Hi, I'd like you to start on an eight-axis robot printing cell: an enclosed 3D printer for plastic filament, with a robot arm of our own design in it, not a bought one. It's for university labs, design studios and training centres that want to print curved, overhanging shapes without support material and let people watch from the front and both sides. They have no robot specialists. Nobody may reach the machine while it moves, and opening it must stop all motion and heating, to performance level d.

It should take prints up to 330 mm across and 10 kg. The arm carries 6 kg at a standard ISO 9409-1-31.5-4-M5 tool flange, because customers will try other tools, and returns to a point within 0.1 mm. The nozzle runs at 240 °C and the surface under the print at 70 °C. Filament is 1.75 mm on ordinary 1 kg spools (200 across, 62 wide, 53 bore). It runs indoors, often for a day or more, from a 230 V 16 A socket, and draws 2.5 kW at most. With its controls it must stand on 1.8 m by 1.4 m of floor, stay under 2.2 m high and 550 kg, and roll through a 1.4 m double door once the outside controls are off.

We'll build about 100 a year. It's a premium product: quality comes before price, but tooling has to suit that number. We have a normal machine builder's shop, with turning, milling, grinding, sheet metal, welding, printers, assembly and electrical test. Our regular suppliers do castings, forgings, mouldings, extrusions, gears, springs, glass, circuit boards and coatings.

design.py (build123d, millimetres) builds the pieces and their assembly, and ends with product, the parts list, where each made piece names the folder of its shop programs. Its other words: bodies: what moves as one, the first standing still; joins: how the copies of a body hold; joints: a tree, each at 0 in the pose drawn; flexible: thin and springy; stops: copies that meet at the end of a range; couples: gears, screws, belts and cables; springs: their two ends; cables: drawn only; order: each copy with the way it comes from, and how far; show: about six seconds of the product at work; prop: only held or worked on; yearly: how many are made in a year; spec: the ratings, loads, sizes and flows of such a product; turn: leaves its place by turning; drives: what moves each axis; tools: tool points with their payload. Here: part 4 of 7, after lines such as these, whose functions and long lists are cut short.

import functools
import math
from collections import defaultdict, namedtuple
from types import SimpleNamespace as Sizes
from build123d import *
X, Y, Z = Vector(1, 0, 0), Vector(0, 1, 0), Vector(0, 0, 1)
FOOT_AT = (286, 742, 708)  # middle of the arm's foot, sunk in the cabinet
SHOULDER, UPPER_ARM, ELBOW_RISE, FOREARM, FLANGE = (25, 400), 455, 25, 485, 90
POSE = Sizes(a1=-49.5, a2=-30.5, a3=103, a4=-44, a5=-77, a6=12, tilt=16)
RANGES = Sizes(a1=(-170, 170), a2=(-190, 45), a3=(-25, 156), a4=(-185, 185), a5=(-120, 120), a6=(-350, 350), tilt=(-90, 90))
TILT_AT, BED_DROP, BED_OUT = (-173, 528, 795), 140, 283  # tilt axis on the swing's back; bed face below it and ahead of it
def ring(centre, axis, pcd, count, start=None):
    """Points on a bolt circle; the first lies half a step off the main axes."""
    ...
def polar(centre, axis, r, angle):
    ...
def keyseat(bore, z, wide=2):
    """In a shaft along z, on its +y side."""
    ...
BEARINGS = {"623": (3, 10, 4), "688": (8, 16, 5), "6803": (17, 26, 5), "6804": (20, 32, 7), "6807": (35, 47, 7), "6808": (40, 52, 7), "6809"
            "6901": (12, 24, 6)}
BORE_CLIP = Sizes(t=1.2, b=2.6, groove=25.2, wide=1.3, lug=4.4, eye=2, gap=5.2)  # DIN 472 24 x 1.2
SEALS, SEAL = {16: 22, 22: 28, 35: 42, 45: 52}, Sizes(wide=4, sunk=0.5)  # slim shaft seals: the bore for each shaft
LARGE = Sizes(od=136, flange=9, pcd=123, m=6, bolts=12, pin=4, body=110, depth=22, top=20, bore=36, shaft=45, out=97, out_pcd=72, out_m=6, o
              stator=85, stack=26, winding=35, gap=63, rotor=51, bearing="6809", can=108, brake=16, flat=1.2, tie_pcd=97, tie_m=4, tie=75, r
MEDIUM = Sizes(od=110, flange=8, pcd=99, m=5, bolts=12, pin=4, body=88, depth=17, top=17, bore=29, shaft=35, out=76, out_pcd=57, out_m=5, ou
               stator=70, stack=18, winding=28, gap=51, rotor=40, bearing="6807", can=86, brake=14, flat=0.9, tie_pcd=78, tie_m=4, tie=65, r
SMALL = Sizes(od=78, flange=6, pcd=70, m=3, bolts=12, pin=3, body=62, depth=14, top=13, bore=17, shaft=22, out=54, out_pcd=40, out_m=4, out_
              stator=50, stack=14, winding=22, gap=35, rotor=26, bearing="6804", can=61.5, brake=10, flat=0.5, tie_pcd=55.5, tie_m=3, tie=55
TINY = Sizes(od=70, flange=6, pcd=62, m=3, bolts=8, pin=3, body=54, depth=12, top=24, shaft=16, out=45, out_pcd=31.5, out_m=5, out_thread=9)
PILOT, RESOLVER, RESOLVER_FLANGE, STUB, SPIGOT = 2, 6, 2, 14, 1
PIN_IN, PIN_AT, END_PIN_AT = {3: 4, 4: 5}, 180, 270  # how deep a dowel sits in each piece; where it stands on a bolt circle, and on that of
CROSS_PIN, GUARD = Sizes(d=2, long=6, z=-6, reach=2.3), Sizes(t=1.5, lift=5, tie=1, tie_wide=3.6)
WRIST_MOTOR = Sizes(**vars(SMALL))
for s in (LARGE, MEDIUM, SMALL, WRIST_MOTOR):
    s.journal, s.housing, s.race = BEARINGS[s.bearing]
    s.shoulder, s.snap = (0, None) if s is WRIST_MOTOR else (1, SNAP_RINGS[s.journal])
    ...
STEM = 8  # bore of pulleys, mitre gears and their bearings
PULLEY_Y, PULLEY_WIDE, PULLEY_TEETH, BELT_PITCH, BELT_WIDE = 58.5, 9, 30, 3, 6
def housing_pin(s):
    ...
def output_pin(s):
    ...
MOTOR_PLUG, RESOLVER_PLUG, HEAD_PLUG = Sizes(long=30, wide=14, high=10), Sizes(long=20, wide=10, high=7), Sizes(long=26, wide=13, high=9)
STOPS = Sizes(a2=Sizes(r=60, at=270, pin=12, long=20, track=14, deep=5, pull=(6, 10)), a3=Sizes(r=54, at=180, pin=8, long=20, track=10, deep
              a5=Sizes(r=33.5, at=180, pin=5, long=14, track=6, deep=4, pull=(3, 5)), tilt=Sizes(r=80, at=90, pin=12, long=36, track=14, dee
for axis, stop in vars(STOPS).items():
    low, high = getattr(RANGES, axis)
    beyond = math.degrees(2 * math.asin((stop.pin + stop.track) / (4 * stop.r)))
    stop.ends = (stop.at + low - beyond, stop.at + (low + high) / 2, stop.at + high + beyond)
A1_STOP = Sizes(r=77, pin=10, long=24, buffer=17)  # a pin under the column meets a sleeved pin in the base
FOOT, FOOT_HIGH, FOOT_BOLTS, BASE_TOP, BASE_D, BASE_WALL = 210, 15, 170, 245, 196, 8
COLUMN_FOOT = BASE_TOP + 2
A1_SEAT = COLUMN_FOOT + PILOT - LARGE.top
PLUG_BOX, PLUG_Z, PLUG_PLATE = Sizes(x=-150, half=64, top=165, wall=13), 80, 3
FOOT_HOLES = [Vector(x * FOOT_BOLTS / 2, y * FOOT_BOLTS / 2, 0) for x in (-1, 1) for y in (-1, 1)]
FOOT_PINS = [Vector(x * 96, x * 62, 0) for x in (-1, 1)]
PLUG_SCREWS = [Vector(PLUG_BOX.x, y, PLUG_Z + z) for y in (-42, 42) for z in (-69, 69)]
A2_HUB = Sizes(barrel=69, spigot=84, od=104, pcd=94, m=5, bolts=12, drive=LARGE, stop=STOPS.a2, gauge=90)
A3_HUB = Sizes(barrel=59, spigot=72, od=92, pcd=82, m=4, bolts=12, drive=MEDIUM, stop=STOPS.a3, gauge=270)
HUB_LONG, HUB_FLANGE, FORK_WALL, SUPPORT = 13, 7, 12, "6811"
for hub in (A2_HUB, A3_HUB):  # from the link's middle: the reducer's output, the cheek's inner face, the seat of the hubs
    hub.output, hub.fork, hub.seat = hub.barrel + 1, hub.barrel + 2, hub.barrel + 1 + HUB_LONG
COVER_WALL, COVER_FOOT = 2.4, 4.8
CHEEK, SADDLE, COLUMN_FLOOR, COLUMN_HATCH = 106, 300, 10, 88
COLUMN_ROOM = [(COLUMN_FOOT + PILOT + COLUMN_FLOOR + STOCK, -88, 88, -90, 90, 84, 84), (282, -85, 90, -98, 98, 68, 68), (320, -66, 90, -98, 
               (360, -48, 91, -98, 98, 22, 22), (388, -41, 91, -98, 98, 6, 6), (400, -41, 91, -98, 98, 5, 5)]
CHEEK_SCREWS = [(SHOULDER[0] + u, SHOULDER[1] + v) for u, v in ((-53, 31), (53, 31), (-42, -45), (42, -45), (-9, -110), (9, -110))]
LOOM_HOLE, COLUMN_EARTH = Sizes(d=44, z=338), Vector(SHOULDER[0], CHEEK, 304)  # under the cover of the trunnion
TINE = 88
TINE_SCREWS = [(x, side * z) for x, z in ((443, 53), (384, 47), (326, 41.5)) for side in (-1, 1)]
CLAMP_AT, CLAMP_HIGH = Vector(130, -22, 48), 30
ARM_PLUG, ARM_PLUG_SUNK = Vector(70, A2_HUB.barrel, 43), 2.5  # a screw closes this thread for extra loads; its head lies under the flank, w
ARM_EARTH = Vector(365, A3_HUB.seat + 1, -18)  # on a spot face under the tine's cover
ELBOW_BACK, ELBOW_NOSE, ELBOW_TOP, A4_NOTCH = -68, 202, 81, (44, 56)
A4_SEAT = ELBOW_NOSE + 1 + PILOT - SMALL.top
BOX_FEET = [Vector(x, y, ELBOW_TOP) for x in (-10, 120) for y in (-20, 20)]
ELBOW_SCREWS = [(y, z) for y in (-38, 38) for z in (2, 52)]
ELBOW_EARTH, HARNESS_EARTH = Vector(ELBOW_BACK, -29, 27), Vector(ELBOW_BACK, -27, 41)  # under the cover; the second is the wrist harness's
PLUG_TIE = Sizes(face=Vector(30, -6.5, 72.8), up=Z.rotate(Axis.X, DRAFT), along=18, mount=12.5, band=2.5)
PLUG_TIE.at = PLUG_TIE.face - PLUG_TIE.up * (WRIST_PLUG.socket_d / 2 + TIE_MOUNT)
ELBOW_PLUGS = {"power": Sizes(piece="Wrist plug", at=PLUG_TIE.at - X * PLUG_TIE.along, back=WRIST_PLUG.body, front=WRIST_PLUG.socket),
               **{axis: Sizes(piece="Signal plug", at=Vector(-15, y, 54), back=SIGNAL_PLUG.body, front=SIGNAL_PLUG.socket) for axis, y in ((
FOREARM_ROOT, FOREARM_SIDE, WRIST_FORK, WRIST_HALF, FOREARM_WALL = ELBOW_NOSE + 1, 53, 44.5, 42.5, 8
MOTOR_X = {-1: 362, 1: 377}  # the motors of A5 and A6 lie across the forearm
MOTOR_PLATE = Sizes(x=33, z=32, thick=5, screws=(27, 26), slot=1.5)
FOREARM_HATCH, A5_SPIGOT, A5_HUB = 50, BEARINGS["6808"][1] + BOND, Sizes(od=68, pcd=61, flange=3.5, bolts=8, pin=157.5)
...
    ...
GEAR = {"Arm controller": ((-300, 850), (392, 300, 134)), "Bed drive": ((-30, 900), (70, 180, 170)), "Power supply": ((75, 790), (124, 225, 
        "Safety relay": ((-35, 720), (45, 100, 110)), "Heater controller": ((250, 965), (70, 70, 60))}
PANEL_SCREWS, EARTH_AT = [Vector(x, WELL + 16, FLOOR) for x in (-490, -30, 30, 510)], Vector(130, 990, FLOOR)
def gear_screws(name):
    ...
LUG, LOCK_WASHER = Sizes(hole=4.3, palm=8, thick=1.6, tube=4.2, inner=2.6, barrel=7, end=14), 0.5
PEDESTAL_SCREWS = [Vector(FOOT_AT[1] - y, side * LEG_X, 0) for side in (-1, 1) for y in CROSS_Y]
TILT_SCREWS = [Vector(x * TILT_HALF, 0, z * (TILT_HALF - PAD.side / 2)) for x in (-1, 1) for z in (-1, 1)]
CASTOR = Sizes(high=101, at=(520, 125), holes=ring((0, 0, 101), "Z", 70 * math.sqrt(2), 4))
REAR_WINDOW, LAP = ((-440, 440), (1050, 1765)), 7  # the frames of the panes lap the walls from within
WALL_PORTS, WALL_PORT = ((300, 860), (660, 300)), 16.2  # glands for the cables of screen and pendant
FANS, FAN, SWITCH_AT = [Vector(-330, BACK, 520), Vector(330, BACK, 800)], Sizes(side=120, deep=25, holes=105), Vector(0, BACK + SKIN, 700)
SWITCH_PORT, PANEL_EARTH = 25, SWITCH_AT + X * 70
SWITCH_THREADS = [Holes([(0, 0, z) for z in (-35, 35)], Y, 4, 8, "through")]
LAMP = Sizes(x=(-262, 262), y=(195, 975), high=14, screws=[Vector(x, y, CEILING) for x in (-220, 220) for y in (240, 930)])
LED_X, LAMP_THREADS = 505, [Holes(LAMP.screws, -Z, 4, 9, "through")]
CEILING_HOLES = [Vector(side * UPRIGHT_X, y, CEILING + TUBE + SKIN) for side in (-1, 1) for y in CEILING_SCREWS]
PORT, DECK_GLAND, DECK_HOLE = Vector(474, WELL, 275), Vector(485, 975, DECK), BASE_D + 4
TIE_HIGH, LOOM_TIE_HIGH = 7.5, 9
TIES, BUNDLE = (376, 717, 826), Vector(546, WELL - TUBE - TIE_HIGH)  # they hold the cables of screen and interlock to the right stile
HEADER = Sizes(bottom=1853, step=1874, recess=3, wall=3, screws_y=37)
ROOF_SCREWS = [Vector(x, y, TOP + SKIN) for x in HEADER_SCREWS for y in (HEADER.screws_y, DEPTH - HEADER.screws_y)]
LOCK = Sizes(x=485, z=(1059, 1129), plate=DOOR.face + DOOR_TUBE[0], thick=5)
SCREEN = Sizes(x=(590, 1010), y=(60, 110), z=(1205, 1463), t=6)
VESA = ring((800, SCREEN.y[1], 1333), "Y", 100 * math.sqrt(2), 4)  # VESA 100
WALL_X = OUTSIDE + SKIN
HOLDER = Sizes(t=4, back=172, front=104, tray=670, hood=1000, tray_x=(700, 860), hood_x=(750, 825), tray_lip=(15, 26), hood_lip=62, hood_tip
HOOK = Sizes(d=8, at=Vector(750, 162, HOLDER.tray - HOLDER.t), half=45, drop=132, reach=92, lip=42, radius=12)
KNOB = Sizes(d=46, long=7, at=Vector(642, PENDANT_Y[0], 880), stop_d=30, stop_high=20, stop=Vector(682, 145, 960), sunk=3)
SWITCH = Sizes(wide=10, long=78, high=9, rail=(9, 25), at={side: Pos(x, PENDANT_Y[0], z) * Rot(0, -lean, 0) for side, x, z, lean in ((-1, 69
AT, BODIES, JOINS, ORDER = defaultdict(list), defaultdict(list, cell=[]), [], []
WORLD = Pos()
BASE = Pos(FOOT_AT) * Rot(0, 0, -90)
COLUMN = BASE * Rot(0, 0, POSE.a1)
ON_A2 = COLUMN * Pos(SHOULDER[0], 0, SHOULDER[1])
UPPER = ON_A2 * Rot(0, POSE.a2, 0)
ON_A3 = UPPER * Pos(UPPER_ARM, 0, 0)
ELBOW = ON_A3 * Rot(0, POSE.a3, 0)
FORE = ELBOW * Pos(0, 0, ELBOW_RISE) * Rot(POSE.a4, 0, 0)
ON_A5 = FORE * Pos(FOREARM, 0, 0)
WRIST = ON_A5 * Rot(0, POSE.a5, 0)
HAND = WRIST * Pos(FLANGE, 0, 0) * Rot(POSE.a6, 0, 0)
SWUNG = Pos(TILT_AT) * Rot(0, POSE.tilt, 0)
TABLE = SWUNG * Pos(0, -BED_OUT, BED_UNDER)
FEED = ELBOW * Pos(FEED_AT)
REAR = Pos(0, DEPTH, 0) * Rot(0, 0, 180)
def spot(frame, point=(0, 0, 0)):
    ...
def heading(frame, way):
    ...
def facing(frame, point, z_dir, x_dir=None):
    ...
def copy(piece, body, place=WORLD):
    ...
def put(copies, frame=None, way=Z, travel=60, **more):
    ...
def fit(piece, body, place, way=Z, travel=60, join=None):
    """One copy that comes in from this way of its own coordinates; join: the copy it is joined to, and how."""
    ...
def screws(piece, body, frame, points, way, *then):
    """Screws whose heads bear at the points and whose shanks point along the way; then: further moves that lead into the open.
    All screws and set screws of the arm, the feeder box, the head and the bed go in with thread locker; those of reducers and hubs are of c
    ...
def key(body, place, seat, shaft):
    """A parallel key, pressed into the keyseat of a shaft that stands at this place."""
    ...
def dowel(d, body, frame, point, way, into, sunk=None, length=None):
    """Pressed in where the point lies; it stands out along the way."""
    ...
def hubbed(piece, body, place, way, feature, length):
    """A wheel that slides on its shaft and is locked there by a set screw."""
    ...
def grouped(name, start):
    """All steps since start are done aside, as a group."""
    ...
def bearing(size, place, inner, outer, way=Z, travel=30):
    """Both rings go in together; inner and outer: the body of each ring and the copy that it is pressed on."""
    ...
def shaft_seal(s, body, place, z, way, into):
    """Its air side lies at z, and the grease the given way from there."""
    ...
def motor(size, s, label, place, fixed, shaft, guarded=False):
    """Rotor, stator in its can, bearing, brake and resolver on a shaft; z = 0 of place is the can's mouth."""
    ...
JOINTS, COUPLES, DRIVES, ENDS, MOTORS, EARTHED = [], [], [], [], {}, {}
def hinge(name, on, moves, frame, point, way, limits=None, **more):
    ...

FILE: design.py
def servo(label, size, s, unit, place, turned, fixed, driven, ratio, guarded=False):
    """A whole module, built aside. place: its housing; turned: its output. Cables pass through its sleeve, or behind its guard."""
    start, spin, mouth = len(ORDER), f"{label} rotor", place * Pos(0, 0, -s.depth)
    housing, output, wave = put([copy(f"{unit} housing", fixed, place), copy(f"{unit} output", driven, turned), copy(f"{unit} input", spin, place)])
    shaft_seal(s, fixed, mouth, SEAL.sunk - PILOT, Z, housing)
    shaft_seal(s, driven, turned, s.top - PILOT - 1, -Z, output)
    shaft = fit(f"{size} rotor shaft", spin, mouth, -Z, 30, (wave, "glue"))
    for way in (-X, X):
        dowel(CROSS_PIN.d, spin, mouth, way * (s.shaft / 2) + Z * CROSS_PIN.z, way, shaft, CROSS_PIN.reach, CROSS_PIN.long)
    MOTORS[label] = motor(size, s, label, mouth, fixed, shaft, guarded), mouth, s, fixed
    if not guarded:
        fit(f"{size} cable sleeve", driven, turned, Z, s.length + s.top + 10, (output, "glue"))
    hinge(spin, fixed, spin, place, (0, 0, 0), Z)
    COUPLES.append({"follows": spin, "drive": label, "ratio": -ratio, "between": [wave, output], "unit": True})
    return Sizes(label=label, group=grouped(f"{label} module", start), s=s, place=place, turned=turned, fixed=fixed, driven=driven, output=output)


def plugs(label):
    """Where the motor's plug and the resolver's plug lie, in the motor's coordinates, and the way that they point."""
    s = MOTORS[label][2]
    if label == "A4":
        return Vector(s.side + 13, 8, -58), Vector(s.side + 13, -8, -68), -Z
    drop = 42 if label == "A1" else 0
    return Vector(s.side + 28, 0, s.leads_at - 4 - drop), Vector(s.side + 28, -17, -s.can_length - s.brake + 4 - drop / 2), X


def plug_in(label):
    """The looms' plugs are drawn out through the empty seat, mated with the motor's, and pushed back ahead of it."""
    _, mouth, _, body = MOTORS[label]
    *places, way = plugs(label)
    lift = [Z * 22] * (label == "turn")  # over the slip ring
    for piece, p, at in zip(("Motor plug", "Resolver plug"), (MOTOR_PLUG, RESOLVER_PLUG), places):
        middle = at + way * (p.long / 2)
        put(copy(piece, body, facing(mouth, at, way, Y)), path=[heading(mouth, move) for move in (*lift, Vector(-middle.X, -middle.Y), Z * 160)])


def mount(module, link, screw):
    s = module.s
    module.link = link
    dowel(s.pin, module.fixed, module.place, housing_pin(s), Z, link)
    plug_in(module.label)
    put(module.group, module.place, Z, s.length + 30)
    screws(screw, module.fixed, module.place, ring((0, 0, s.flange), "Z", s.pcd, s.bolts), -Z)


def clock(module):
    dowel(module.s.pin, module.driven, module.turned, output_pin(module.s), Z, module.output)


def buffers(stop, body, frame, y, link):
    """One in each end of a stop's track."""
    return [fit(f"Buffer {stop.track}", body, facing(frame, polar((0, y - stop.deep, 0), "Y", stop.r, angle), Y), Z, 10, (link, "glue")) for angle in stop.ends[::2]]


def stop_pin(axis, body, frame, y, link, ends, way=Y):
    """It reaches to 1 mm above the floor of the track that lies under the face at y."""
    stop = getattr(STOPS, axis.lower())
    pin = fit(f"Stop pin {stop.pin}x{stop.long}", body, facing(frame, polar((0, y - stop.deep + 1, 0), "Y", stop.r, stop.at), Y), Z * way.Y, 50, (link, "glue"))
    limits(axis, pin, ends)


def limits(axis, pin, ends):
    ENDS.extend({"joint": axis, "at": angle - getattr(POSE, axis.lower()), "between": [pin, end]} for angle, end in zip(getattr(RANGES, axis.lower()), ends))


def close_fork(hub, module, frame, fork, ends):
    """The hub goes through one cheek onto the reducer, the trunnion with its bearing through the other."""
    name, body, top, s = module.label, module.driven, HUB_LONG + HUB_FLANGE, hub.drive
    left, right = facing(frame, (0, -hub.output, 0), -Y, X), facing(frame, (0, hub.output, 0), Y, X)
    clock(module)
    dowel(s.pin, body, left, polar((0, 0, HUB_LONG), "Z", hub.pcd / 2, PIN_AT), Z, fork)
    fit(f"{name} hub", body, left, Z, 50)
    screws(f"Cap screw M{s.out_m}x30", body, left, ring((0, 0, top), "Z", s.out_pcd, s.bolts), -Z)
    screws(f"Cap screw M{hub.m}x16", body, left, ring((0, 0, top), "Z", hub.pcd, hub.bolts), -Z)
    stop_pin(name, body, frame, hub.barrel, fork, ends)
    start = len(ORDER)
    trunnion = put(copy(f"{name} trunnion", body, right))
    _, outer = bearing(SUPPORT, right * Pos(0, 0, -1 - BEARINGS[SUPPORT][2]), (body, trunnion), (module.fixed, None), -Z)
    JOINS.append([outer, module.link, "glue"])
    put(grouped(f"{name} trunnion", start), right, Z, 60)
    screws(f"Cap screw M{hub.m}x16", body, right, ring((0, 0, top), "Z", hub.pcd, 4), -Z)


def cover(piece, body, place, points):
    fit(piece, body, place, Z, 30)
    screws("Cap screw M3x10", body, place, [(u, v, COVER_FOOT) for u, v in points], -Z)


def gland(piece, body, frame, point, way, wall, room=10, x_dir=None, nut="Lock nut"):
    fit(piece, body, facing(frame, point, way, x_dir), Z, 20)
    fit(nut, body, facing(frame, Vector(point) - way * wall, -way), Z, room)


def inserts(piece, body, frame, points, way, into, join="press"):
    """Nuts, studs or standoffs that are set in a wall from the side that the way points to."""
    JOINS.extend([name, into, join] for name in put([copy(piece, body, facing(frame, p, way)) for p in points], frame, way, 16))


def rivet_nuts(m, body, frame, points, way, into):
    inserts(f"Rivet nut M{m}", body, frame, points, way, into, "crimp")


def board(piece, body, place, sizes, sheet, t):
    for u, v in sizes.holes:
        fit(f"Standoff M3x{sizes.lift + t:g}", body, place * Pos(u, v, -t), -Z, 15, (sheet, "press"))
    fit(piece, body, place * Pos(0, 0, sizes.lift), Z, 100)
    screws("Button screw M3x5", body, place, [(u, v, sizes.lift + BOARD_THICK) for u, v in sizes.holes], -Z)


def earth_point(name, body, place, screw="Button screw M4x8"):
    """The lug lies on bare metal over a lock washer, and points along x of its place."""
    for piece, z in (("Lock washer", 0), ("Earth lug", LOCK_WASHER)):
        fit(piece, body, place * Pos(0, 0, z), Z, 12)
    fit(screw, body, place * Pos(0, 0, LOCK_WASHER + LUG.thick), Z, 12)
    EARTHED[name] = body, place


def glaze(pane, tape, body, place, frame, rails, inward, **way_in):
    """Tape on the frame, two blocks on the lowest rail, the pane with its middle at the place, and a clip at each hole of the tubes round it."""
    tape = put(copy(tape, body, place * Pos(inward * (TAPE.free / 2 - TAPE.fitted - PANE / 2))), **way_in)
    JOINS.append([tape, frame, "glue"])
    clips = []
    for rail in rails:
        piece, _, k = rail.rpartition("-")
        holes, tube = TUBES[piece].holes[-1], AT[piece][int(k) - 1]
        clips += [facing(WORLD, spot(tube, p) - inward * CLIP.screw, up, inward.cross(up)) for up in [heading(tube, -holes.way)] for p in holes.at]
    for at in clips[:2]:
        fit("Setting block", body, at, Y, 40, (rails[0], "glue"))
    JOINS.append([put(copy(pane, body, place), **way_in), tape, "glue"])
    for at in clips:
        fit("Pane clip", body, at, Y, 40)
        screws("Tapping screw 3.5x13", body, at, [(0, CLIP.screw, CLIP.foot)], -Z, *[Y * 110, heading(at.inverse(), Y * -1100)] * bool(inward.X))


def levelled(piece, place, points, way):
    """A faced plate on its shims; the way points from the pads to the plate."""
    put([copy("Shim washer", "cell", facing(place, p - way * (PLATE_THICK + PAD.shim), way)) for p in points], place, way, 20)
    plate = fit(piece, "cell", place, way, 40)
    screws("Cap screw M8x25", "cell", place, points, -way)
    return plate


def welded(piece, place, to, way=Z, travel=100, body="cell"):
    name = put(copy(piece, body, place), WORLD, way, travel)
    JOINS.extend([name, other, "weld"] for other in to)  # MIG fillets; thin sheet is stitched
    return name


def along(start, way, up):
    return Plane(Vector(start), x_dir=way, z_dir=up).location


# ---- the welded frame
SIDES = (-1, 1)
left_beam = put(copy("Side beam", "cell", along((30 - OUTSIDE, POST, BEAM_Z), Y, Z)))
beams = [welded(piece, place * along((-CROSS / 2, y, BEAM_Z), X, Z), [left_beam]) for piece, place, y in
         (("End beam", WORLD, POST + 30), ("End beam", REAR, POST + 30), ("Cross beam", WORLD, CROSS_Y[0]), ("Cross beam", WORLD, CROSS_Y[1]))]
side_beams = {-1: left_beam, 1: welded("Side beam", along((OUTSIDE - 30, POST, BEAM_Z), Y, Z), beams, X)}
CASTORS = [(end * Pos(side * CASTOR.at[0], CASTOR.at[1], 0), side * way) for end, way in ((WORLD, 1), (REAR, -1)) for side in SIDES]
for place, side in CASTORS:
    welded("Castor plate", place, [side_beams[side]], -Z)
floor = welded("Floor plate", WORLD, [*side_beams.values(), *beams])
for p in PEDESTAL_SCREWS:
    x, y, _ = spot(BASE, p)
    welded("Leg pad", Pos(x, y, FOOT_AT[2] - PLATE_THICK - PAD.shim), [welded("Pedestal leg", along((x, y, FLOOR), Z, X), [floor])])
for side in SIDES:
    leg = welded("Tilt leg", along((TILT_AT[0] + side * TILT_HALF, TILT_SEAT.Y + PAD.behind + LEG[0] / 2, FLOOR), Z, X), [floor])
    for p in TILT_SCREWS[side + 1:side + 3]:
        welded("Leg pad", facing(WORLD, TILT_SEAT + p + Y * (PLATE_THICK + PAD.shim), -Y, X), [leg], -Y)
uprights, side_stiles, mid_rails, top_rails = {}, {}, {}, {}
for side in SIDES:
    x = side * UPRIGHT_X
    uprights[side] = [welded("Right upright" if side > 0 else "Upright", along((x, UPRIGHT_Y[0], FLOOR), Z, -X), [floor]), welded("Upright", along((x, UPRIGHT_Y[1], FLOOR), Z, X), [floor])]
    side_stiles[side] = welded("Side stile", along((x, WELL - TUBE / 2, FLOOR), Z, X), [floor])
    welded("Floor rail", along((x, POST + TUBE, FLOOR + SKIRTING[1] / 2), Y, Z), [floor, uprights[side][0], side_stiles[side]], X * side)
    mid_rails[side] = welded("Side rail", along((x, POST + TUBE, MID_RAIL), Y, Z), [*uprights[side], side_stiles[side]], X * side)
    top_rails[side] = welded("Roof rail", along((x, POST + TUBE, TOP_RAIL), Y, Z), uprights[side])
deck_rails = [welded("Deck rail", along((-INSIDE, y, DECK - SKIN - TUBE / 2), X, Z), mid_rails.values()) for y in DECK_RAILS]
rear_rail = welded("Rear rail", along((-INSIDE, UPRIGHT_Y[1], MID_RAIL), X, Z), [uprights[side][1] for side in SIDES], Y)
heads = [welded("Top rail", end * along((-INSIDE, UPRIGHT_Y[0], TOP_RAIL), X, Z), [uprights[side][k] for side in SIDES]) for k, end in enumerate((WORLD, REAR))]
welded("Stop lug", WORLD, [heads[0], uprights[1][0]], Y, 40)
stiles = [welded("Rear stile", along((x + math.copysign(TUBE / 2, x), UPRIGHT_Y[1], MID_RAIL + TUBE / 2), Z, X), [rear_rail, heads[1]], Y) for x in REAR_WINDOW[0]]
transoms = [welded("Rear transom", along((REAR_WINDOW[0][0], UPRIGHT_Y[1], z - side * TUBE / 2), X, Z * side), stiles, Y) for z, side in zip(REAR_WINDOW[1], (1, -1))]
rear_frame = welded("Rear glazing frame", WORLD, [welded("Rear wall", WORLD, stiles, Y)], -Y, 45)
glazing = {}
for side, piece in ((-1, "Left wall"), (1, "Right wall")):
    wall = welded(piece, Pos(side * (OUTSIDE + SKIN / 2) - SKIN / 2, 0, 0), [*uprights[side], mid_rails[side]], X * side)
    glazing[side] = welded("Side glazing frame", Pos(side * (OUTSIDE - SKIN / 2) - SKIN / 2, 0, 0), [wall], X * -side, 45)
for end, beam in zip((WORLD, REAR), beams):
    rivet_nuts(6, "cell", end, [(side * SILL_SCREW, POST, SILL_Z) for side in SIDES], -Y, beam)
rivet_nuts(DOOR_STOP.m, "cell", WORLD, [(DOOR_STOP.x, POST, DOOR_STOP.low)], -Y, beams[0])
for z, rail in zip(SERVICE_Z, (beams[1], rear_rail)):
    rivet_nuts(4, "cell", WORLD, [(x, BACK, z) for x in SERVICE_X], Y, rail)
for y, xs, rail in zip(DECK_RAILS, (DECK_SCREWS, DECK_SCREWS + INSERT_SCREWS), deck_rails):
    rivet_nuts(4, "cell", WORLD, [(x, y, DECK - SKIN) for x in xs], Z, rail)
for side in SIDES:
    rivet_nuts(4, "cell", WORLD, [(side * UPRIGHT_X, y, CEILING + TUBE) for y in CEILING_SCREWS], Z, top_rails[side])
for place, _ in CASTORS:
    put([copy("Castor", "cell", place), copy("Castor wheel", "cell", facing(place, (27, -15, 31.5), Y))], WORLD, -Z, 40)
    screws("Cap screw M8x12", "cell", place, [p - Z * 4 for p in CASTOR.holes], Z)
put(grouped("frame", 0))
pedestal = levelled("Pedestal plate", BASE, PEDESTAL_SCREWS, Z)
tilt_plate = levelled("Tilt plate", Pos(TILT_SEAT), TILT_SCREWS, -Y)

# ---- electrics in the cabinet
for name, (where, _) in GEAR.items():
    fit(name, "cell", Pos(*where, FLOOR), Z, 20)
    screws("Button screw M4x6", "cell", WORLD, [p + Z * 2 for p in gear_screws(name)], -Z)
earth_point("frame", "cell", Pos(EARTH_AT) * Rot(0, 0, 90), "Button screw M4x6")
for y, z in WALL_PORTS:
    gland("Cable gland", "cell", WORLD, (WALL_X, y, z), X, SKIN, 60, nut="Gland nut")
JOINS += [[tie, side_stiles[1], "glue"] for tie in put([copy("Cable tie", "cell", Pos(BUNDLE + Z * z)) for z in TIES], path=[Y * -10, X * -60])]
for piece, p in zip(("Dowel 6x16", "Flat-sided pin"), FOOT_PINS):
    fit(piece, "cell", facing(BASE, p - Z * 9, Z, p), Z, 20, (pedestal, "press"))

# ---- the tilt drive, the cabinet's front and its left deck
tilt = servo("tilt", "Large", LARGE, "Large reducer", facing(WORLD, TILT_SEAT, -Y, -Z), facing(SWUNG, (0, LARGE.top - PILOT, 0), -Y, X), "cell", "swing", 80)
mount(tilt, tilt_plate, "Cap screw M6x20")
clock(tilt)
for side, piece in ((-1, "Left"), (1, "Right")):
    front = fit(f"{piece} cabinet front", "cell", WORLD, -Y, 600)
    screws("Button screw M4x6", "cell", WORLD, [p + Z * SKIN for p in PANEL_SCREWS if p.X * side > 0], -Z, Y * 45, Z * 1700)
fit("Grommet", "cell", facing(WORLD, PORT, -Y), Z, 15, (front, "snap"))
fit("Left deck", "cell", WORLD, Z, 1000)
screws("Button screw M4x12", "cell", WORLD, [(x, y, DECK) for x in DECK_SCREWS if x < 0 for y in DECK_RAILS], -Z)
screws("Tapping screw 3.5x13", "cell", WORLD, DECK_HEADS, -Z)

# ---- swing and bed
place = SWUNG * Pos(0, -BED_OUT, BEAM.top) * Rot(0, 0, TURN_PIN_AT - PIN_AT)
module = servo("turn", "Medium", MEDIUM, "Medium reducer", place, place, "swing", "bed", 100)
turn_sleeve, slip_ring = BODIES["bed"][-1], SWUNG * Pos(SLIP_RING.at)
start = len(ORDER)
swing = put(copy("Swing arm", "swing", SWUNG))
ends = buffers(STOPS.tilt, "swing", SWUNG, 0, swing)
earth_point("swing", "swing", facing(SWUNG, SWING_EARTH, -Y, Z))
SWING_TIE = Vector(0, -SWING.floor - LOOM_TIE_HIGH, -95)
fit("Loom tie", "swing", SWUNG * Pos(SWING_TIE), -Y, 50, (swing, "glue"))
for x, z in BEAM_PINS:
    fit("Dowel 6x16", "swing", facing(SWUNG, (x, 8 - SWING.thick, z), -Y), Z, 20, (swing, "press"))
beam = fit("Swing beam", "swing", SWUNG, -Y, 30)
screws("Cap screw M6x55", "swing", SWUNG, [(x, -7, z) for x, z in BEAM_SCREWS], -Y)
_, slip_rotor = put([copy("Slip ring", "swing", slip_ring), copy("Slip ring rotor", "bed", slip_ring * Pos(0, 0, SLIP_RING.thick + 0.1))], SWUNG, Z, 120)
screws("Cap screw M4x8", "swing", SWUNG, [p + Z * (BEAM.wall + SLIP_RING.thick) for p in SLIP_RING_THREADS.at], -Z)
coupling = fit("Slip ring coupling", "bed", slip_ring * Pos(0, 0, SLIP_RING.long + SLIP_RING.stub - 5), Z, 20, (slip_rotor, "press"))
JOINS.append([coupling, turn_sleeve, "press"])
mount(module, beam, "Cap screw M5x20")
swing = grouped("swing", start)
stop_pin("tilt", "cell", Pos(TILT_AT), 0, tilt_plate, ends, -Y)
put(swing, SWUNG, -Y, 600)
screws("Cap screw M6x20", "swing", SWUNG, ring((0, -SWING.floor, 0), "Y", LARGE.out_pcd, LARGE.bolts), Y)
put(copy("Swing cover", "swing", SWUNG), path=[heading(SWUNG, move) for move in (Y * -5, Z * 40, Y * -600)])
screws("Button screw M5x12", "swing", SWUNG, [(x, -SWING.thick - SWING.cover, z) for x, z in SWING_SCREWS], Y)
fit("Swing front", "swing", SWUNG, -Y, 200)
screws("Button screw M5x12", "swing", SWUNG, [(x, BEAM.front - SWING.cover, z) for x, z in FRONT_SCREWS], Y)
dowel(MEDIUM.pin, "bed", place, output_pin(MEDIUM), Z, module.output, length=20)
fit("Bed insulator", "bed", TABLE)
start = len(ORDER)
fit("Bed heater", "bed", TABLE * Pos(0, 0, -BED.heater[2]), -Z, 20, (put(copy("Bed", "bed", TABLE)), "glue"))
put(grouped("bed", start), TABLE, Z, 60)
screws("Sunk screw M5x25", "bed", TABLE, BED_HOLES[0].at, -Z)
surface = fit("Print surface", "bed", TABLE, Z, 20)
screws("Sunk screw M2x6", "bed", TABLE, SURFACE_HOLES[0].at, -Z)
fit("Goblet", "bed", TABLE * Pos(0, 0, BED.thick + BED.film), Z, 20, (surface, "rests"))  # its first layer sticks to the warm surface until it is snapped off

# ---- the arm is built aside: base with A1
arm_start = len(ORDER)
module = servo("A1", "Large", LARGE, "Large reducer", BASE * Pos(0, 0, A1_SEAT) * Rot(0, 0, PIN_AT), COLUMN * Pos(0, 0, A1_SEAT), "cell", "column", 80)
start = len(ORDER)
plate = put(copy("Plug plate", "cell", BASE))
fit("Earth stud", "cell", facing(BASE, BASE_EARTH, X), -Z, 15, (plate, "press"))
earth_point("base", "cell", facing(BASE, BASE_EARTH + X * PLUG_PLATE, X, Z), "Nut M4")
fit("Power connector", "cell", facing(BASE, POWER_PLUG.at, -X, Y), Z, 20)
screws("Cap screw M4x8", "cell", BASE, [p - X * POWER_PLUG.flange[2] for p in POWER_PLUG_THREADS.at], X)
gland("Base connector", "cell", BASE, DATA_PLUG, -X, PLUG_PLATE)
board("Resolver board", "cell", facing(BASE, (PLUG_BOX.x, 0, RESOLVER_BOARD.z), X, Y), RESOLVER_BOARD, plate, PLUG_PLATE)
plate = grouped("plug plate", start)
base = put(copy("Base", "cell", BASE))
mount(module, base, "Cap screw M6x20")
clock(module)
put(plate, BASE, -X, 40)
screws("Cap screw M4x12", "cell", BASE, [p - X * PLUG_PLATE for p in PLUG_SCREWS], X)
BASE_TIE = Pos(-100, PLUG_BOX.half + 4.5 - BASE_WALL, -30) * Rot(1.2, 0, 0) * Pos(0, -LOOM_TIE_HIGH, 82)  # on the plug box's wall
JOINS.append([put(copy("Loom tie", "cell", BASE * BASE_TIE), path=[heading(BASE, Y * -20), Z * -100]), base, "glue"])
A1_PIN = f"Stop pin {A1_STOP.pin}x{A1_STOP.long}"
buffer = fit("Buffer sleeve", "cell", BASE * Pos(-A1_STOP.r, 0, A1_SEAT), Z, 40, (fit(A1_PIN, "cell", BASE * Pos(-A1_STOP.r, 0, A1_SEAT - A1_STOP.long / 2), Z, 40, (base, "glue")), "glue"))

# ---- column and upper arm
start = len(ORDER)
column = put(copy("Column", "column", COLUMN))
limits("A1", fit(A1_PIN, "column", COLUMN * Pos(A1_STOP.r, 0, COLUMN_FOOT - A1_STOP.long / 2), -Z, 30, (column, "glue")), [buffer] * 2)
earth_point("column", "column", facing(COLUMN, COLUMN_EARTH, Y, Z))
put(grouped("column", start), WORLD, Z, 60)
screws("Cap screw M6x20", "column", COLUMN, ring((0, 0, COLUMN_FOOT + PILOT + COLUMN_FLOOR), "Z", LARGE.out_pcd, LARGE.bolts), -Z)
HARNESS_Z, IN_CHEEK = COLUMN_ROOM[0][0] + LOOM_TIE_HIGH, Vector(SHOULDER[0], 92.5)
TO_CHEEK = IN_CHEEK.normalized()
place = facing(COLUMN, TO_CHEEK * 58 + Z * HARNESS_Z, TO_CHEEK, TO_CHEEK.cross(Z))  # on the column's floor
JOINS.append([put(copy("Loom tie", "column", place), path=[Z * 5, heading(COLUMN, TO_CHEEK * -58), Z * 250]), column, "glue"])
fit("Column plug", "column", COLUMN * Pos(0, 0, SADDLE), Z, 20, (column, "press"))
seat = Vector(0, LARGE.top - A2_HUB.output, 0)
module = servo("A2", "Large", LARGE, "Shoulder reducer", facing(UPPER, seat, -Y, X), facing(ON_A2, seat, -Y, X), "upper arm", "column", -160, guarded=True)
start = len(ORDER)
upper = put(copy("Upper arm", "upper arm", UPPER))
mount(module, upper, "Cap screw M6x20")
ends = buffers(STOPS.a2, "upper arm", UPPER, A2_HUB.barrel, upper)
earth_point("upper arm", "upper arm", facing(UPPER, ARM_EARTH, Y, X))
fit("Conduit clamp", "upper arm", UPPER * Pos(CLAMP_AT), Z, 20)
screws("Cap screw M4x12", "upper arm", UPPER, [CLAMP_AT + Z * 4], -Z)
screws("Button screw M4x6", "upper arm", UPPER, [ARM_PLUG - Y * ARM_PLUG_SUNK], -Y)
put(grouped("upper arm", start), WORLD, Z, 200)
close_fork(A2_HUB, module, ON_A2, column, ends)

# ---- elbow with A3 and A4
seat = Vector(0, MEDIUM.top - A3_HUB.output, 0)
module = servo("A3", "Medium", MEDIUM, "Elbow reducer", facing(ELBOW, seat, -Y, X), facing(ON_A3, seat, -Y, X), "elbow", "upper arm", -120, guarded=True)
roll = servo("A4", "Small", SMALL, "Small reducer", facing(ELBOW, (A4_SEAT, 0, ELBOW_RISE), X, Y), facing(FORE, (A4_SEAT, 0, 0), X, Y), "elbow", "forearm", 80)
start = len(ORDER)
elbow = put(copy("Elbow", "elbow", ELBOW))
plug_tie = put(copy("Plug tie", "elbow", facing(ELBOW, PLUG_TIE.at, X, PLUG_TIE.up.cross(X))), path=[heading(ELBOW, move) for move in (Z * -PLUG_TIE.at.Z, Y * -120)])
mount(module, elbow, "Cap screw M5x20")
mount(roll, elbow, "Cap screw M3x12")
clock(roll)
BETWEEN_MOTORS = 77
for p in ELBOW_PLUGS.values():  # the wrist's plugs come through the sleeve of A4 from the front, the thickest first, and are mated at the hand hole
    p.copy = put(copy(p.piece, "elbow", facing(ELBOW, p.at, -X, Y)), path=[heading(ELBOW, move) for move in (X * (BETWEEN_MOTORS - p.at.X), Vector(0, -p.at.Y, ELBOW_RISE - p.at.Z), X * 180)])
JOINS += [[plug_tie, elbow, "glue"], [plug_tie, ELBOW_PLUGS["power"].copy, "tie"]]
ends = buffers(STOPS.a3, "elbow", ELBOW, A3_HUB.barrel, elbow)
for name, p in (("elbow", ELBOW_EARTH), ("wrist harness", HARNESS_EARTH)):
    earth_point(name, "elbow", facing(ELBOW, p, -X, Y))
cover("Elbow cover", "elbow", facing(ELBOW, (ELBOW_BACK, 0, 0), -X, -Y), ELBOW_SCREWS)
put(grouped("elbow", start), UPPER, X, 140)
close_fork(A3_HUB, module, ON_A3, upper, ends)

# ---- forearm and wrist; each wheel is keyed, and its set screw only holds it along the shaft
forearm = fit("Forearm", "forearm", FORE, X, 30)
screws("Cap screw M4x16", "forearm", FORE, ring((FOREARM_ROOT + PILOT + FOREARM_WALL, 0, 0), "X", SMALL.out_pcd, SMALL.bolts), -X)
fit("Forearm plug", "forearm", facing(FORE, (417, 0, 0), X), Z, 30, (forearm, "press"))
earth_point("forearm", "forearm", facing(FORE, FOREARM_EARTH, -Y, -X))
start = len(ORDER)
wrist = put(copy("Wrist", "wrist", WRIST))
place, turned = facing(WRIST, (0, A5_SEAT, 0), -Y, X), facing(ON_A5, (0, A5_SEAT, 0), -Y, X)
dowel(SMALL.pin, "wrist", place, housing_pin(SMALL), Z, wrist)
inner = len(ORDER)
_, a5_output, a5_wave = put([copy("Bend reducer housing", "wrist", place), copy("Bend reducer output", "forearm", turned), copy("Bend reducer input", "A5 input", turned)])
shaft_seal(SMALL, "forearm", turned, SMALL.top - PILOT - 1, -Z, a5_output)
bearing(A5_FLOATING, place * Pos(0, 0, -SMALL.depth), ("A5 input", a5_wave), ("wrist", None), -Z)
put(grouped("bend drive", inner), place, Z, 30)
screws("Cap screw M3x12", "wrist", place, ring((0, 0, SMALL.flange), "Z", SMALL.pcd, SMALL.bolts), -Z)
place, in_mesh = facing(WRIST, (A6_SEAT, 0, 0), X, Y), Rot(0, 0, POSE.a5 + 180 / MITRE.teeth)
dowel(TINY.pin, "wrist", place, housing_pin(TINY), Z, wrist, length=12)
inner = len(ORDER)
a6_housing, flange, a6_wave = put([copy("Flange reducer housing", "wrist", place), copy("Flange reducer output", "hand", facing(HAND, (-TINY.top, 0, 0), X, Y)), copy("Flange reducer input", "A6 input", place * in_mesh)])
shaft_seal(TINY, "wrist", place, SEAL.sunk - TINY.depth, Z, a6_housing)
key("A6 input", place * in_mesh, keyseat(STEM, MITRE.key - A6_SEAT), a6_wave)
pinion = hubbed("Mitre gear", "A6 input", facing(WRIST, (0, 0, 0), X, Y) * in_mesh, -Z, MITRE_THREAD, 4)
put(grouped("flange drive", inner), place, Z, 70)
fit("End ring", "wrist", place, Z, 30)
screws("Cap screw M3x16", "wrist", place, ring((0, 0, END_RING.screws), "Z", TINY.pcd, TINY.bolts), -Z)
ends = buffers(STOPS.a5, "wrist", WRIST, WRIST_HALF, wrist)
put(grouped("wrist", start), FORE, X, 120)
place = facing(ON_A5, (0, -WRIST_HALF - 1, 0), -Y, X)
dowel(SMALL.pin, "forearm", turned, output_pin(SMALL), Z, a5_output)
dowel(SMALL.pin, "forearm", ON_A5, polar((0, -FOREARM_SIDE, 0), "Y", A5_HUB.pcd / 2, A5_HUB.pin), -Y, forearm, 4.5)
start = len(ORDER)
a5_hub = put(copy("A5 hub", "forearm", place))

rings = bearing(A5_FIXED, place * Pos(0, 0, A5_RACE[0]), ("A5 input", None), ("forearm", a5_hub), -Z)
fit("Bore circlip", "forearm", place * Pos(0, 0, A5_RACE[0] - BORE_CLIP.t), -Z, 15)
a5_shaft = fit("A5 shaft", "A5 input", turned, -Z, 40, (rings[0], "press"))
fit("Shaft circlip", "A5 input", place * Pos(0, 0, A5_RACE[1]), Z, 20)
for seat in a5_shaft_keys():
    key("A5 input", turned, seat, a5_shaft)
put(grouped("A5 hub", start), place, Z, 50)
screws("Cap screw M4x16", "forearm", place, ring((0, 0, A5_HUB_TOP - 4.5), "Z", SMALL.out_pcd, SMALL.bolts), -Z)
screws("Cap screw M3x10", "forearm", place, A5_HUB_HOLES[0].at, -Z)
stop_pin("A5", "forearm", ON_A5, WRIST_HALF, forearm, ends)
screws(f"Cap screw M{A5_SHAFT.m}x16", "A5 input", turned, [(0, 0, -SMALL.depth)], Z, Z * -70)  # through the bore of the gear carrier
start, place, turned = len(ORDER), facing(WRIST, (0, 0, 0), Y, X), facing(ON_A5, (0, 0, 0), Y, X)
carrier = put(copy("Gear carrier", "wrist", place))
cross = fit("Cross shaft", "cross shaft", turned, -Z, 70)
bearing("688", place * Pos(0, 0, CARRIER.inner), ("cross shaft", cross), ("wrist", carrier), -Z)
bearing("688", place * Pos(0, 0, FOREARM_SIDE - BEARINGS["688"][2]), ("cross shaft", cross), ("wrist", carrier))
fit("Gear spacer", "cross shaft", place * Pos(0, 0, MITRE.back), -Z, 20)
for seat in CROSS_SHAFT_KEYS:
    key("cross shaft", turned, seat, cross)
gear = hubbed("Mitre gear", "cross shaft", turned, -Z, MITRE_THREAD, 4)
put(grouped("gear carrier", start), place, Z, 60)
screws("Cap screw M3x16", "wrist", place, CARRIER_HOLES[0].at, -Z)
_, outer = bearing("6808", place * Pos(0, 0, FOREARM_SIDE - BEARINGS["6808"][2]), ("wrist", carrier), ("forearm", None))
JOINS.append([outer, forearm, "glue"])
for side, label, body in ((-1, "A5", "A5 input"), (1, "A6", "cross shaft")):
    start, spin, mouth = len(ORDER), f"{label} rotor", facing(FORE, (MOTOR_X[side], side * FOREARM_SIDE, 0), Y * side, -X)
    plate = put(copy("Motor plate", "forearm", mouth))
    rings = bearing("688", mouth * Pos(0, 0, -PILOT), (spin, None), ("forearm", plate), -Z)
    stem = fit("Wrist motor shaft", spin, mouth, -Z, 30, (rings[0], "press"))
    key(spin, mouth, WRIST_SHAFT_KEY, stem)
    MOTORS[label] = motor("Small", WRIST_MOTOR, label, mouth, "forearm", stem), mouth, WRIST_MOTOR, "forearm"
    unit = grouped(f"{label} motor", start)
    plug_in(label)
    put(unit, mouth, Z, 70)
    screws("Cap screw M4x12", "forearm", FORE, [p + Y * (side * MOTOR_PLATE.thick) for p in motor_plate_screws(side)], Y * -side)
    pulleys = [hubbed("Pulley", on, facing(FORE, (x, side * PULLEY_Y, 0), Y * side, X * out), Z, PULLEY_THREAD, 8) for x, out, on in ((MOTOR_X[side], -1, spin), (FOREARM, 1, body))]
    belt = put(copy(f"{label} belt", "forearm", facing(FORE, ((MOTOR_X[side] + FOREARM) / 2, side * (PULLEY_Y + PULLEY_WIDE / 2), 0), Y * side, X)), in_place="wound")
    hinge(spin, "forearm", spin, FORE, (MOTOR_X[side], 0, 0), Y)
    hinge(body, "wrist", body, WRIST, (0, 0, 0), Y)
    COUPLES.append({"follows": spin, "drive": body, "between": pulleys, "belt": belt})
    cover(f"{label} belt cover", "forearm", facing(FORE, (0, side * FOREARM_SIDE, 0), Y * side, X), BELT_SCREWS[side])
    cover("Tine cover", "upper arm", facing(UPPER, (0, side * TINE, 0), Y * side, X), TINE_SCREWS)
    cover("Cheek cover", "column", facing(ON_A2, (0, side * CHEEK, 0), Y * side, X * -side), [(u - SHOULDER[0], v - SHOULDER[1]) for u, v in CHEEK_SCREWS])
fit("Tool socket", "forearm", facing(FORE, TOOL_SOCKET, Y), Z, 15)
hinge("A6 input", "wrist", "A6 input", WRIST, (0, 0, 0), X)
COUPLES[-2:-2] = [{"follows": "A5 input", "drive": "A5", "ratio": 80, "between": [a5_wave, a5_output], "unit": True},
                  {"follows": "A6 input", "drive": "A6", "ratio": -80, "between": [a6_wave, flange], "unit": True},
                  {"follows": "cross shaft", "drive": "A6 input", "ratio": -1, "between": [gear, pinion]}]

# ---- feeder box
start = len(ORDER)
stepper, feed_shaft = put([copy("Stepper", "elbow", FEED), copy("Stepper shaft", "feed wheel", FEED * Pos(0, 0, PILOT - 15.9))])
feeder = fit("Feeder body", "elbow", FEED, Z, 30)
screws("Sunk screw M3x10", "elbow", FEED, FEEDER_HOLES[1].at, -Z)
wheel = hubbed("Feed wheel", "feed wheel", FEED * Rot(0, 0, -90), Z, WHEEL_THREAD, 4)
fit("Push-in fitting", "elbow", facing(FEED, FEEDER_SIDE_HOLES[0].at[0], X), Z, 10)
lever = fit("Idler lever", "idler lever", FEED, Z, 20)
fit("Shoulder screw", "elbow", FEED * Pos(FEEDER.pivot), Z, 20)
fit("Shim", "idler lever", FEED * Pos(FEEDER.idler - Z * 0.5), Z, 10)
idler = bearing("623", FEED * Pos(FEEDER.idler), ("idler lever", None), ("idler", None))
screws("Button screw M3x10", "idler lever", FEED, [FEEDER.idler + Z * BEARINGS["623"][2]], -Z)
spring = fit("Idler spring", "elbow", facing(FEED, FEEDER.spring, Y), Z, 20)
fit("Set screw M6x5", "elbow", facing(FEED, FEEDER.spring + Y * (FEEDER.spring_long + 4.5), Y), Z, 10)
feeder_unit = grouped("feeder", start)
start = len(ORDER)
box = put(copy("Feeder box", "elbow", ELBOW))
inner = len(ORDER)
lid = put(copy("Feeder lid", "lid", ELBOW))
keepers = [fit("Catch keeper", "lid", ELBOW * Pos(CATCH_AT + X * x), Y, 20, (lid, "weld")) for x in CATCH_X]  # spot welds
leaves = put([copy("Hinge leaf", "elbow", ELBOW * Pos(HINGE_AT)), copy("Lid leaf", "lid", ELBOW * Pos(HINGE_AT))], ELBOW, -Y, 20)
JOINS.append([leaves[1], lid, "weld"])
put(grouped("lid", inner), ELBOW, Z, 30)
screws("Button screw M3x5", "elbow", ELBOW, [HINGE_AT + p - Y for p in HINGE_SCREWS], Y)
for k, x in enumerate(CATCH_X, 1):
    catch = put([copy("Catch base", "elbow", ELBOW * Pos(CATCH_AT + X * x)), copy("Catch lever", f"catch {k}", ELBOW * Pos(CATCH_AT + X * x))], ELBOW, Y, 20)
    screws("Button screw M3x5", "elbow", ELBOW, [CATCH_AT + X * x + p + Y for p in CATCH_SCREWS], -Y)
    hinge(f"catch {k}", "elbow", f"catch {k}", ELBOW, CATCH_AT + X * x, -X, (0, 40), holds_by=[catch[1], keepers[k - 1]])
closing, ORDER[start + 1:] = ORDER[start + 1:], []
for holes in BOX_NUTS:
    inserts("Clinch nut", "elbow", ELBOW, [p + holes.way * BOX.t for p in holes.at], holes.way, box)
gland("Conduit fitting", "elbow", ELBOW, OUTLET, X, BOX.t)
gland("Conduit elbow", "elbow", ELBOW, INLET, -Z, BOX.t, x_dir=Y)
put(feeder_unit, ELBOW, Z, 100, path=[heading(ELBOW, X * -12), heading(ELBOW, Y * -3), heading(ELBOW, Z * 100)])
screws("Button screw M3x6", "elbow", ELBOW, STEPPER_SCREWS, Z)
board("Extruder board", "elbow", facing(ELBOW, FEED_BOARD.at, Z, Y), FEED_BOARD, box, BOX.t)
axle = ELBOW * Pos(SPOOL.at.X, SPOOL.at.Y, BOX_FLOOR)
fit("Spool axle", "elbow", axle, Z, 100)
screws("Button screw M5x12", "elbow", axle, [(0, 0, -BOX.t)], Z)
feeder_box = grouped("feeder box", start)
put([copy("Box spacer", "elbow", ELBOW * Pos(p)) for p in BOX_FEET], ELBOW, Z, 20)
put(feeder_box, ELBOW, Z, 40)
screws("Cap screw M5x35", "elbow", ELBOW, [(p.X, p.Y, BOX_FLOOR) for p in BOX_FEET], -Z)
put([copy(piece, "spool", ELBOW * Pos(SPOOL.at)) for piece in ("Spool", "Filament")], ELBOW, Z, 80)
fit("Axle cap", "elbow", axle * Pos(0, 0, AXLE_TOP), Z, 10)
screws("Button screw M5x12", "elbow", axle, [(0, 0, AXLE_TOP + AXLE_CAP)], -Z)
ORDER += closing

# ---- print head
start, hot = len(ORDER), HAND * Pos(NOZZLE.X, NOZZLE.Y, BLOCK_TOP)
bracket = put(copy("Head bracket", "hand", HAND))
fit("Centring bush", "hand", facing(HAND, (0, 0, 0), X), Z, 20, (bracket, "glue"))
put(copy("Heat sink", "hand", HAND * Pos(SINK.at)), path=[heading(HAND, Z * (5 - SINK.low)), heading(HAND, X * 60)])
screws("Cap screw M3x8", "hand", HAND, SINK_SCREWS, Z)
fit("Push-in fitting", "hand", HAND * Pos(SINK.at + Z * SINK.high), Z, 20)
for piece, z in (("Heat break", 0), ("Heater block", 0), ("Nozzle", -BLOCK_HIGH)):
    fit(piece, "hand", hot * Pos(0, 0, z), -Z, 20)
for piece, (x, d) in CARTRIDGES.items():
    fit(piece, "hand", facing(hot, (x, -10, -BLOCK_HIGH / 2), Y), -Z, 30)
    fit("Set screw M3x4", "hand", facing(hot, (x, 0, -(BLOCK_HIGH + d) / 2 - 4), -Z), Z, 10)
inner = len(ORDER)
hood = put(copy("Head cover", "hand", HAND))
put(copy("Hot end fan", "hand", facing(HAND, HEAD_FAN.at, -X, Y)), HAND, -Z, 50)
screws("Tapping screw 2.9x16", "hand", HAND, [p - X * HEAD_FAN.deep for p in FAN_SCREWS], X)
fit("Blower", "hand", facing(HAND, BLOWER_AT, -Y, X), -Y, 40, (hood, "glue"))  # on foam tape
put(grouped("head cover", inner), path=[heading(HAND, Z * 16), heading(HAND, X * 80)])
screws("Tapping screw 2.9x13", "hand", HAND, HOOD_SCREWS, X)
fit("Head shroud", "hand", HAND, -Z, 70)
screws("Tapping screw 2.9x13", "hand", HAND, [p - Z * 4 for p in SHROUD_SCREWS], Z)
head = grouped("head", start)
fit("Dowel 5x10", "hand", facing(HAND, (-6, 0, TINY.out_pcd / 2), X), Z, 15, (flange, "press"))
put(head, HAND, X, 30)
screws("Cap screw M5x12", "hand", HAND, FLANGE_SCREWS, -X)
gland("Conduit fitting", "hand", HAND, BRACKET.gland + Z * BRACKET.t, Z, BRACKET.t)
# All the head's leads pass one plug, in the open between fitting and cover. Its upper half passes the lock nut and the bracket's hole
UNDER_GLAND, OVER_HOOD = BRACKET.gland + Vector(0, 3.5, -12), HOOD.cable + Z * 10
DOWN_HEAD = (OVER_HOOD - UNDER_GLAND).normalized()
HEAD_PLUG_ENDS = [(UNDER_GLAND + OVER_HOOD + DOWN_HEAD * (end * HEAD_PLUG.long)) / 2 for end in (-1, 1)]
put(copy("Head plug", "hand", facing(HAND, HEAD_PLUG_ENDS[0], DOWN_HEAD, Y.cross(DOWN_HEAD))), HAND, X, 40)

# ---- the arm is lowered onto its pedestal, and the deck is closed round it
put(grouped("arm", arm_start), WORLD, Z, 1300)
for side in SIDES:
    screws("Cap screw M10x30", "cell", BASE, [p + Z * FOOT_HIGH for p in FOOT_HOLES if p.Y * side > 0], -Z, Y * side * 45, X * -500)
fit("Right deck", "cell", WORLD, -Y, 1100)
put(copy("Deck insert", "cell"), path=[Z * 12.5, Y * 39.5, X * -400, Y * -60, Z * 1000])
screws("Button screw M4x12", "cell", WORLD, [(x, DECK_RAILS[1], DECK) for x in INSERT_SCREWS], -Z)
screws("Button screw M4x12", "cell", WORLD, [(x, y, DECK) for x in DECK_SCREWS if x > 0 for y in DECK_RAILS], -Z, Y * -1100)
gland("Conduit fitting", "cell", WORLD, DECK_GLAND, Z, SKIN, 60)
for piece in STILE_SCREWS:
    for tube in AT[piece]:
        screws("Tapping screw 3.5x13", "cell", tube, stile_holes(piece).at, -Y, *[Y * 20, Z * math.copysign(60, -tube.position.X), Y * 600] * (piece == "Side stile"))
spare = put([copy(piece, "cell", Pos(424, 120, FLOOR)) for piece in ("Spool", "Filament")], WORLD, Z, 80)
JOINS.append([spare[0], floor, "rests"])  # pushed back until the door clears it

# ---- glazing, posts, door, ceiling and roof
for side in SIDES:
    glaze("Side pane", "Side tape", "cell", Pos(side * (OUTSIDE - GLAZED + PANE / 2), 0, 0), glazing[side], [mid_rails[side], top_rails[side]], X * -side, path=[X * (-45 * side), Z * 1000])
glaze("Rear pane", "Rear tape", "cell", Pos(0, BACK - GLAZED + PANE / 2, 0), rear_frame, transoms, -Y, path=[Y * -50, Z * 1000])
start = len(ORDER)
panel = put(copy("Service panel", "cell"))
fit("Switch grommet", "cell", facing(WORLD, SWITCH_AT, Y), Z, 10, (panel, "snap"))
fit("Earth stud", "cell", facing(WORLD, PANEL_EARTH, -Y), -Z, 15, (panel, "press"))
earth_point("service panel", "cell", facing(WORLD, PANEL_EARTH - Y * SKIN, -Y, -Z), "Nut M4")
for p in FANS:  # the lower one blows in, the upper one out
    fit("Cabinet fan", "cell", facing(WORLD, p, -Y, X), Z, 20)
    screws("Button screw M4x8", "cell", WORLD, ring(p + Y * SKIN, "Y", FAN.holes * math.sqrt(2), 4), -Y)
fit("Main switch", "cell", Pos(SWITCH_AT), Y, 20)
screws("Button screw M4x8", "cell", Pos(SWITCH_AT - Y * SKIN), SWITCH_THREADS[0].at, Y)
put(grouped("service panel", start), WORLD, Y, 120)
screws("Button screw M4x12", "cell", WORLD, [(x, BACK + SKIN, z) for x in SERVICE_X for z in SERVICE_Z], -Y)

for end in (WORLD, REAR):
    for side in SIDES:
        put(copy("Post", "cell", end * Pos(side * OPENING, 0, POST_SCREWS[1]) * Rot(0, 90 - 90 * side, 0)), end, -Y, 40)
        wall = (STOUT if end is WORLD and side > 0 else CAGE)[2]
        screws(f"Button screw M4x{6 if wall < 4 else 10}", "cell", end, [(side * UPRIGHT_X, POST + wall, z) for z in POST_SCREWS], -Y)
    sill = put(copy("Sill", "cell", end * along((-TRIM, POST - SILL[0] / 2, SILL_Z), X, Z)), end, -Y, 100)
    screws("Cap screw M6x20", "cell", end, [(side * SILL_SCREW, POST - SILL[2], SILL_Z) for side in SIDES], Y)
    for side in SIDES:
        fit("Hole plug", "cell", facing(end, (side * SILL_SCREW, POST - SILL[0], SILL_Z), -Y), Z, 15, (sill, "snap"))
for z in POST_SCREWS[::2]:
    fit("Duct grommet", "cell", facing(WORLD, (UPRIGHT_X, BACK - TUBE, z), -Y), Z, 10, (uprights[1][1], "snap"))
fit("Pivot bush", "cell", Pos(DOOR.pivot + Z * (SILL_Z + SILL[1] / 2)), Z, 15, ("Sill-1", "press"))
lock = fit("Interlock", "cell", WORLD, -X, 40)
screws("Cap screw M4x16", "cell", WORLD, [(LOCK.x + 38, UPRIGHT_Y[0], z) for z in LOCK_SCREWS], X, X * -40, Y * -200)
door_buffers = []
for y, z in ((POST, DOOR_STOP.low), (STOP_LUG.y, DOOR_STOP.high)):
    start, place = len(ORDER), facing(WORLD, (DOOR_STOP.x, LOCK.plate + DOOR_STOP.cap, z), -Y)
    door_buffers += put([copy("Door stop", "cell", place), copy("Door buffer", "cell", place)])[1:]
    fit(f"Nut M{DOOR_STOP.m}", "cell", facing(WORLD, (DOOR_STOP.x, y, z), -Y), -Z, 35)
    put(grouped(f"door stop at {z}", start), WORLD, -Y, 35)
start, middle = len(ORDER), DOOR.face + DOOR_TUBE[0] / 2
low = put(copy("Door rail", "door", along((-DOOR.half, middle, DOOR.bottom + 20), X, Z)))
stiles = [welded("Hinge stile", along((20 - DOOR.half, middle, DOOR.top), -Z, X), [low], -X, body="door"), welded("Lock stile", along((DOOR.half - 20, middle, DOOR.bottom), Z, -X), [low], X, body="door")]
high = welded("Door rail", along((DOOR.half, middle, DOOR.top - 20), -X, -Z), stiles, body="door")
frame = welded("Door glazing frame", WORLD, [low, high, *stiles], -Y, body="door")
for rail, z, way in ((low, DOOR.bottom, -Z), (high, DOOR.top, Z)):
    welded("Door pivot", facing(WORLD, DOOR.pivot + Z * z, way), [rail], way, 20, "door")
glaze("Door pane", "Door tape", "door", Pos(0, GLAZING_Y + GLAZED - PANE / 2, 0), frame, [low, high, *stiles], Y, path=[Y * 40])
fit("Door pull", "door", WORLD, -Y, 30)
screws("Button screw M3x5", "door", WORLD, [p + Y * DOOR_TUBE[2] for p in PULL.screws], -Y)
rivet_nuts(4, "door", WORLD, ACTUATOR_SCREWS, Y, stiles[1])
actuator = fit("Interlock actuator", "door", WORLD, Y, 20)
screws("Sunk screw M4x16", "door", WORLD, [p + Y * LOCK.thick for p in ACTUATOR_SCREWS], -Y)
put(grouped("door", start), WORLD, Z, 20, path=[Z * 10, Y * -150])
for end in (WORLD, REAR):
    start = len(ORDER)
    header = put(copy("Header", "cell", end))
    fit("Light strip", "cell", end, -Y, 20, (header, "glue"))  # coloured acrylic, with no lamp behind it
    if end is WORLD:
        fit("Pivot bush", "cell", facing(WORLD, DOOR.pivot + Z * HEADER.bottom, -Z), Z, 15, (header, "press"))
    put(grouped(header.lower(), start), WORLD, Z, 120)
    screws("Button screw M5x8", "cell", end, [(x, POST + CAGE[2], TOP_RAIL) for x in HEADER_SCREWS], -Y, Y * 50, Z * 100)
start = len(ORDER)
ceiling = put(copy("Ceiling", "cell"))
fit("Lamp", "cell", WORLD, -Z, 30)
screws("Button screw M4x8", "cell", WORLD, [p + Z * SKIN for p in LAMP.screws], -Z)
for side in SIDES:
    fit("LED bar", "cell", Pos(side * LED_X, 0, 0), -Z, 30, (ceiling, "glue"))
put(grouped("ceiling", start), WORLD, Z, 130)
screws("Button screw M4x12", "cell", WORLD, CEILING_HOLES, -Z)
fit("Roof", "cell", WORLD)
screws("Button screw M3x5", "cell", WORLD, ROOF_SCREWS, -Z)

# ---- screen and pendant
fit("Screen bracket", "cell", WORLD, X, 40)
screws("Button screw M5x16", "cell", WORLD, [(WALL_X + SCREEN.t, UPRIGHT_Y[0], z) for z in SCREEN_SCREWS], -X)
JOINS.append([*put([copy("Screen", "cell"), copy("Screen glass", "cell")], WORLD, -Y, 100), "glue"])
screws("Cap screw M4x12", "cell", WORLD, [p + Y * SCREEN.t for p in VESA], -Y)
start = len(ORDER)
holder = put(copy("Pendant holder", "cell"))
welded("Cable hook", Pos(HOOK.at), [holder], -Z, 30)
put(grouped("pendant holder", start), WORLD, X, 40)
screws("Button screw M5x12", "cell", WORLD, [(WALL_X + HOLDER.t, UPRIGHT_Y[0], z) for z in HOLDER_SCREWS], -X)
pendant = put([copy("Pendant", "cell"), copy("Pendant knob", "cell", facing(WORLD, KNOB.at, X)), copy("Emergency stop", "cell", facing(WORLD, KNOB.stop, Z)),
               *[copy("Enabling switch", "cell", place) for place in SWITCH.at.values()]], WORLD, X, 300)
JOINS += [[pendant[0], holder, "rests"], *[[control, pendant[0], "press"] for control in pendant[1:]]]  # knob and switches come fitted, and move inside the unit

# These are the bare axes' ranges. In the cell, two safe channels of the controller keep the arm off frame and glass, and the head's conduit slack:
# it is short, so the wrist works bent, with the conduit's two fittings at most 310 apart, and the bed's two axes turn the work to the nozzle.
for name, on, moves, frame, way in (("A1", "cell", "column", COLUMN, Z), ("A2", "column", "upper arm", UPPER, Y), ("A3", "upper arm", "elbow", ELBOW, Y), ("A4", "elbow", "forearm", FORE, X),
                                    ("A5", "forearm", "wrist", WRIST, Y), ("A6", "wrist", "hand", HAND, X), ("tilt", "cell", "swing", SWUNG, Y)):
    hinge(name, on, moves, frame, (0, 0, 0), way, [end - getattr(POSE, name.lower()) for end in getattr(RANGES, name.lower())])
hinge("turn", "swing", "bed", TABLE, (0, 0, 0), Z)
hinge("feed", "elbow", "feed wheel", FEED, (0, 0, 0), -Z)
hinge("idler lever", "elbow", "idler lever", FEED, FEEDER.pivot, Z, (0, 5))
hinge("idler", "idler lever", "idler", FEED, FEEDER.idler, Z)
hinge("spool", "elbow", "spool", ELBOW, SPOOL.at, Z)  # the filament pulls it round
hinge("lid", "elbow", "lid", ELBOW, HINGE_AT, X, (0, 195), after={"catch 1": 40, "catch 2": 40}, holds_by="hand")
hinge("door", "cell", "door", WORLD, DOOR.pivot, -Z, (0, 125), holds_by="hand")
# The idler is drawn on its stop, the wheel's rim. Filament lifts it 0.35 off, is pressed on the teeth with 40 N and turns it
COUPLES.append({"follows": "idler", "drive": "feed", "between": [idler[1], wheel], "friction": True})
# Each continuous rating is the lesser of the reducer's and the motor's after gearing (65% in the two larger sizes, 70% in the small ones).
# A2: its motor gives 2.7 x 160 x 0.65 = 281 N m. Its reducer's 178 hold for 2000 rpm; with the same life it carries 231 up to 900 rpm, far above a print's speed, and 281 at most on average.
for name, rated, peak, speed in (("A1", 118, 304, 300), ("A2", 281, 353, 168), ("A3", 87, 204, 275), ("A4", 22, 43, 360), ("A5", 22, 43, 360), ("A6", 7.8, 23, 433), ("tilt", 118, 304, 90), ("turn", 81, 204, 180)):
    DRIVES.append({"joint": name, "by": MOTORS[name][0], "rated": rated, "peak": peak, "speed": speed, "brake": True, **({"with": "A5"} if name == "A6" else {})})
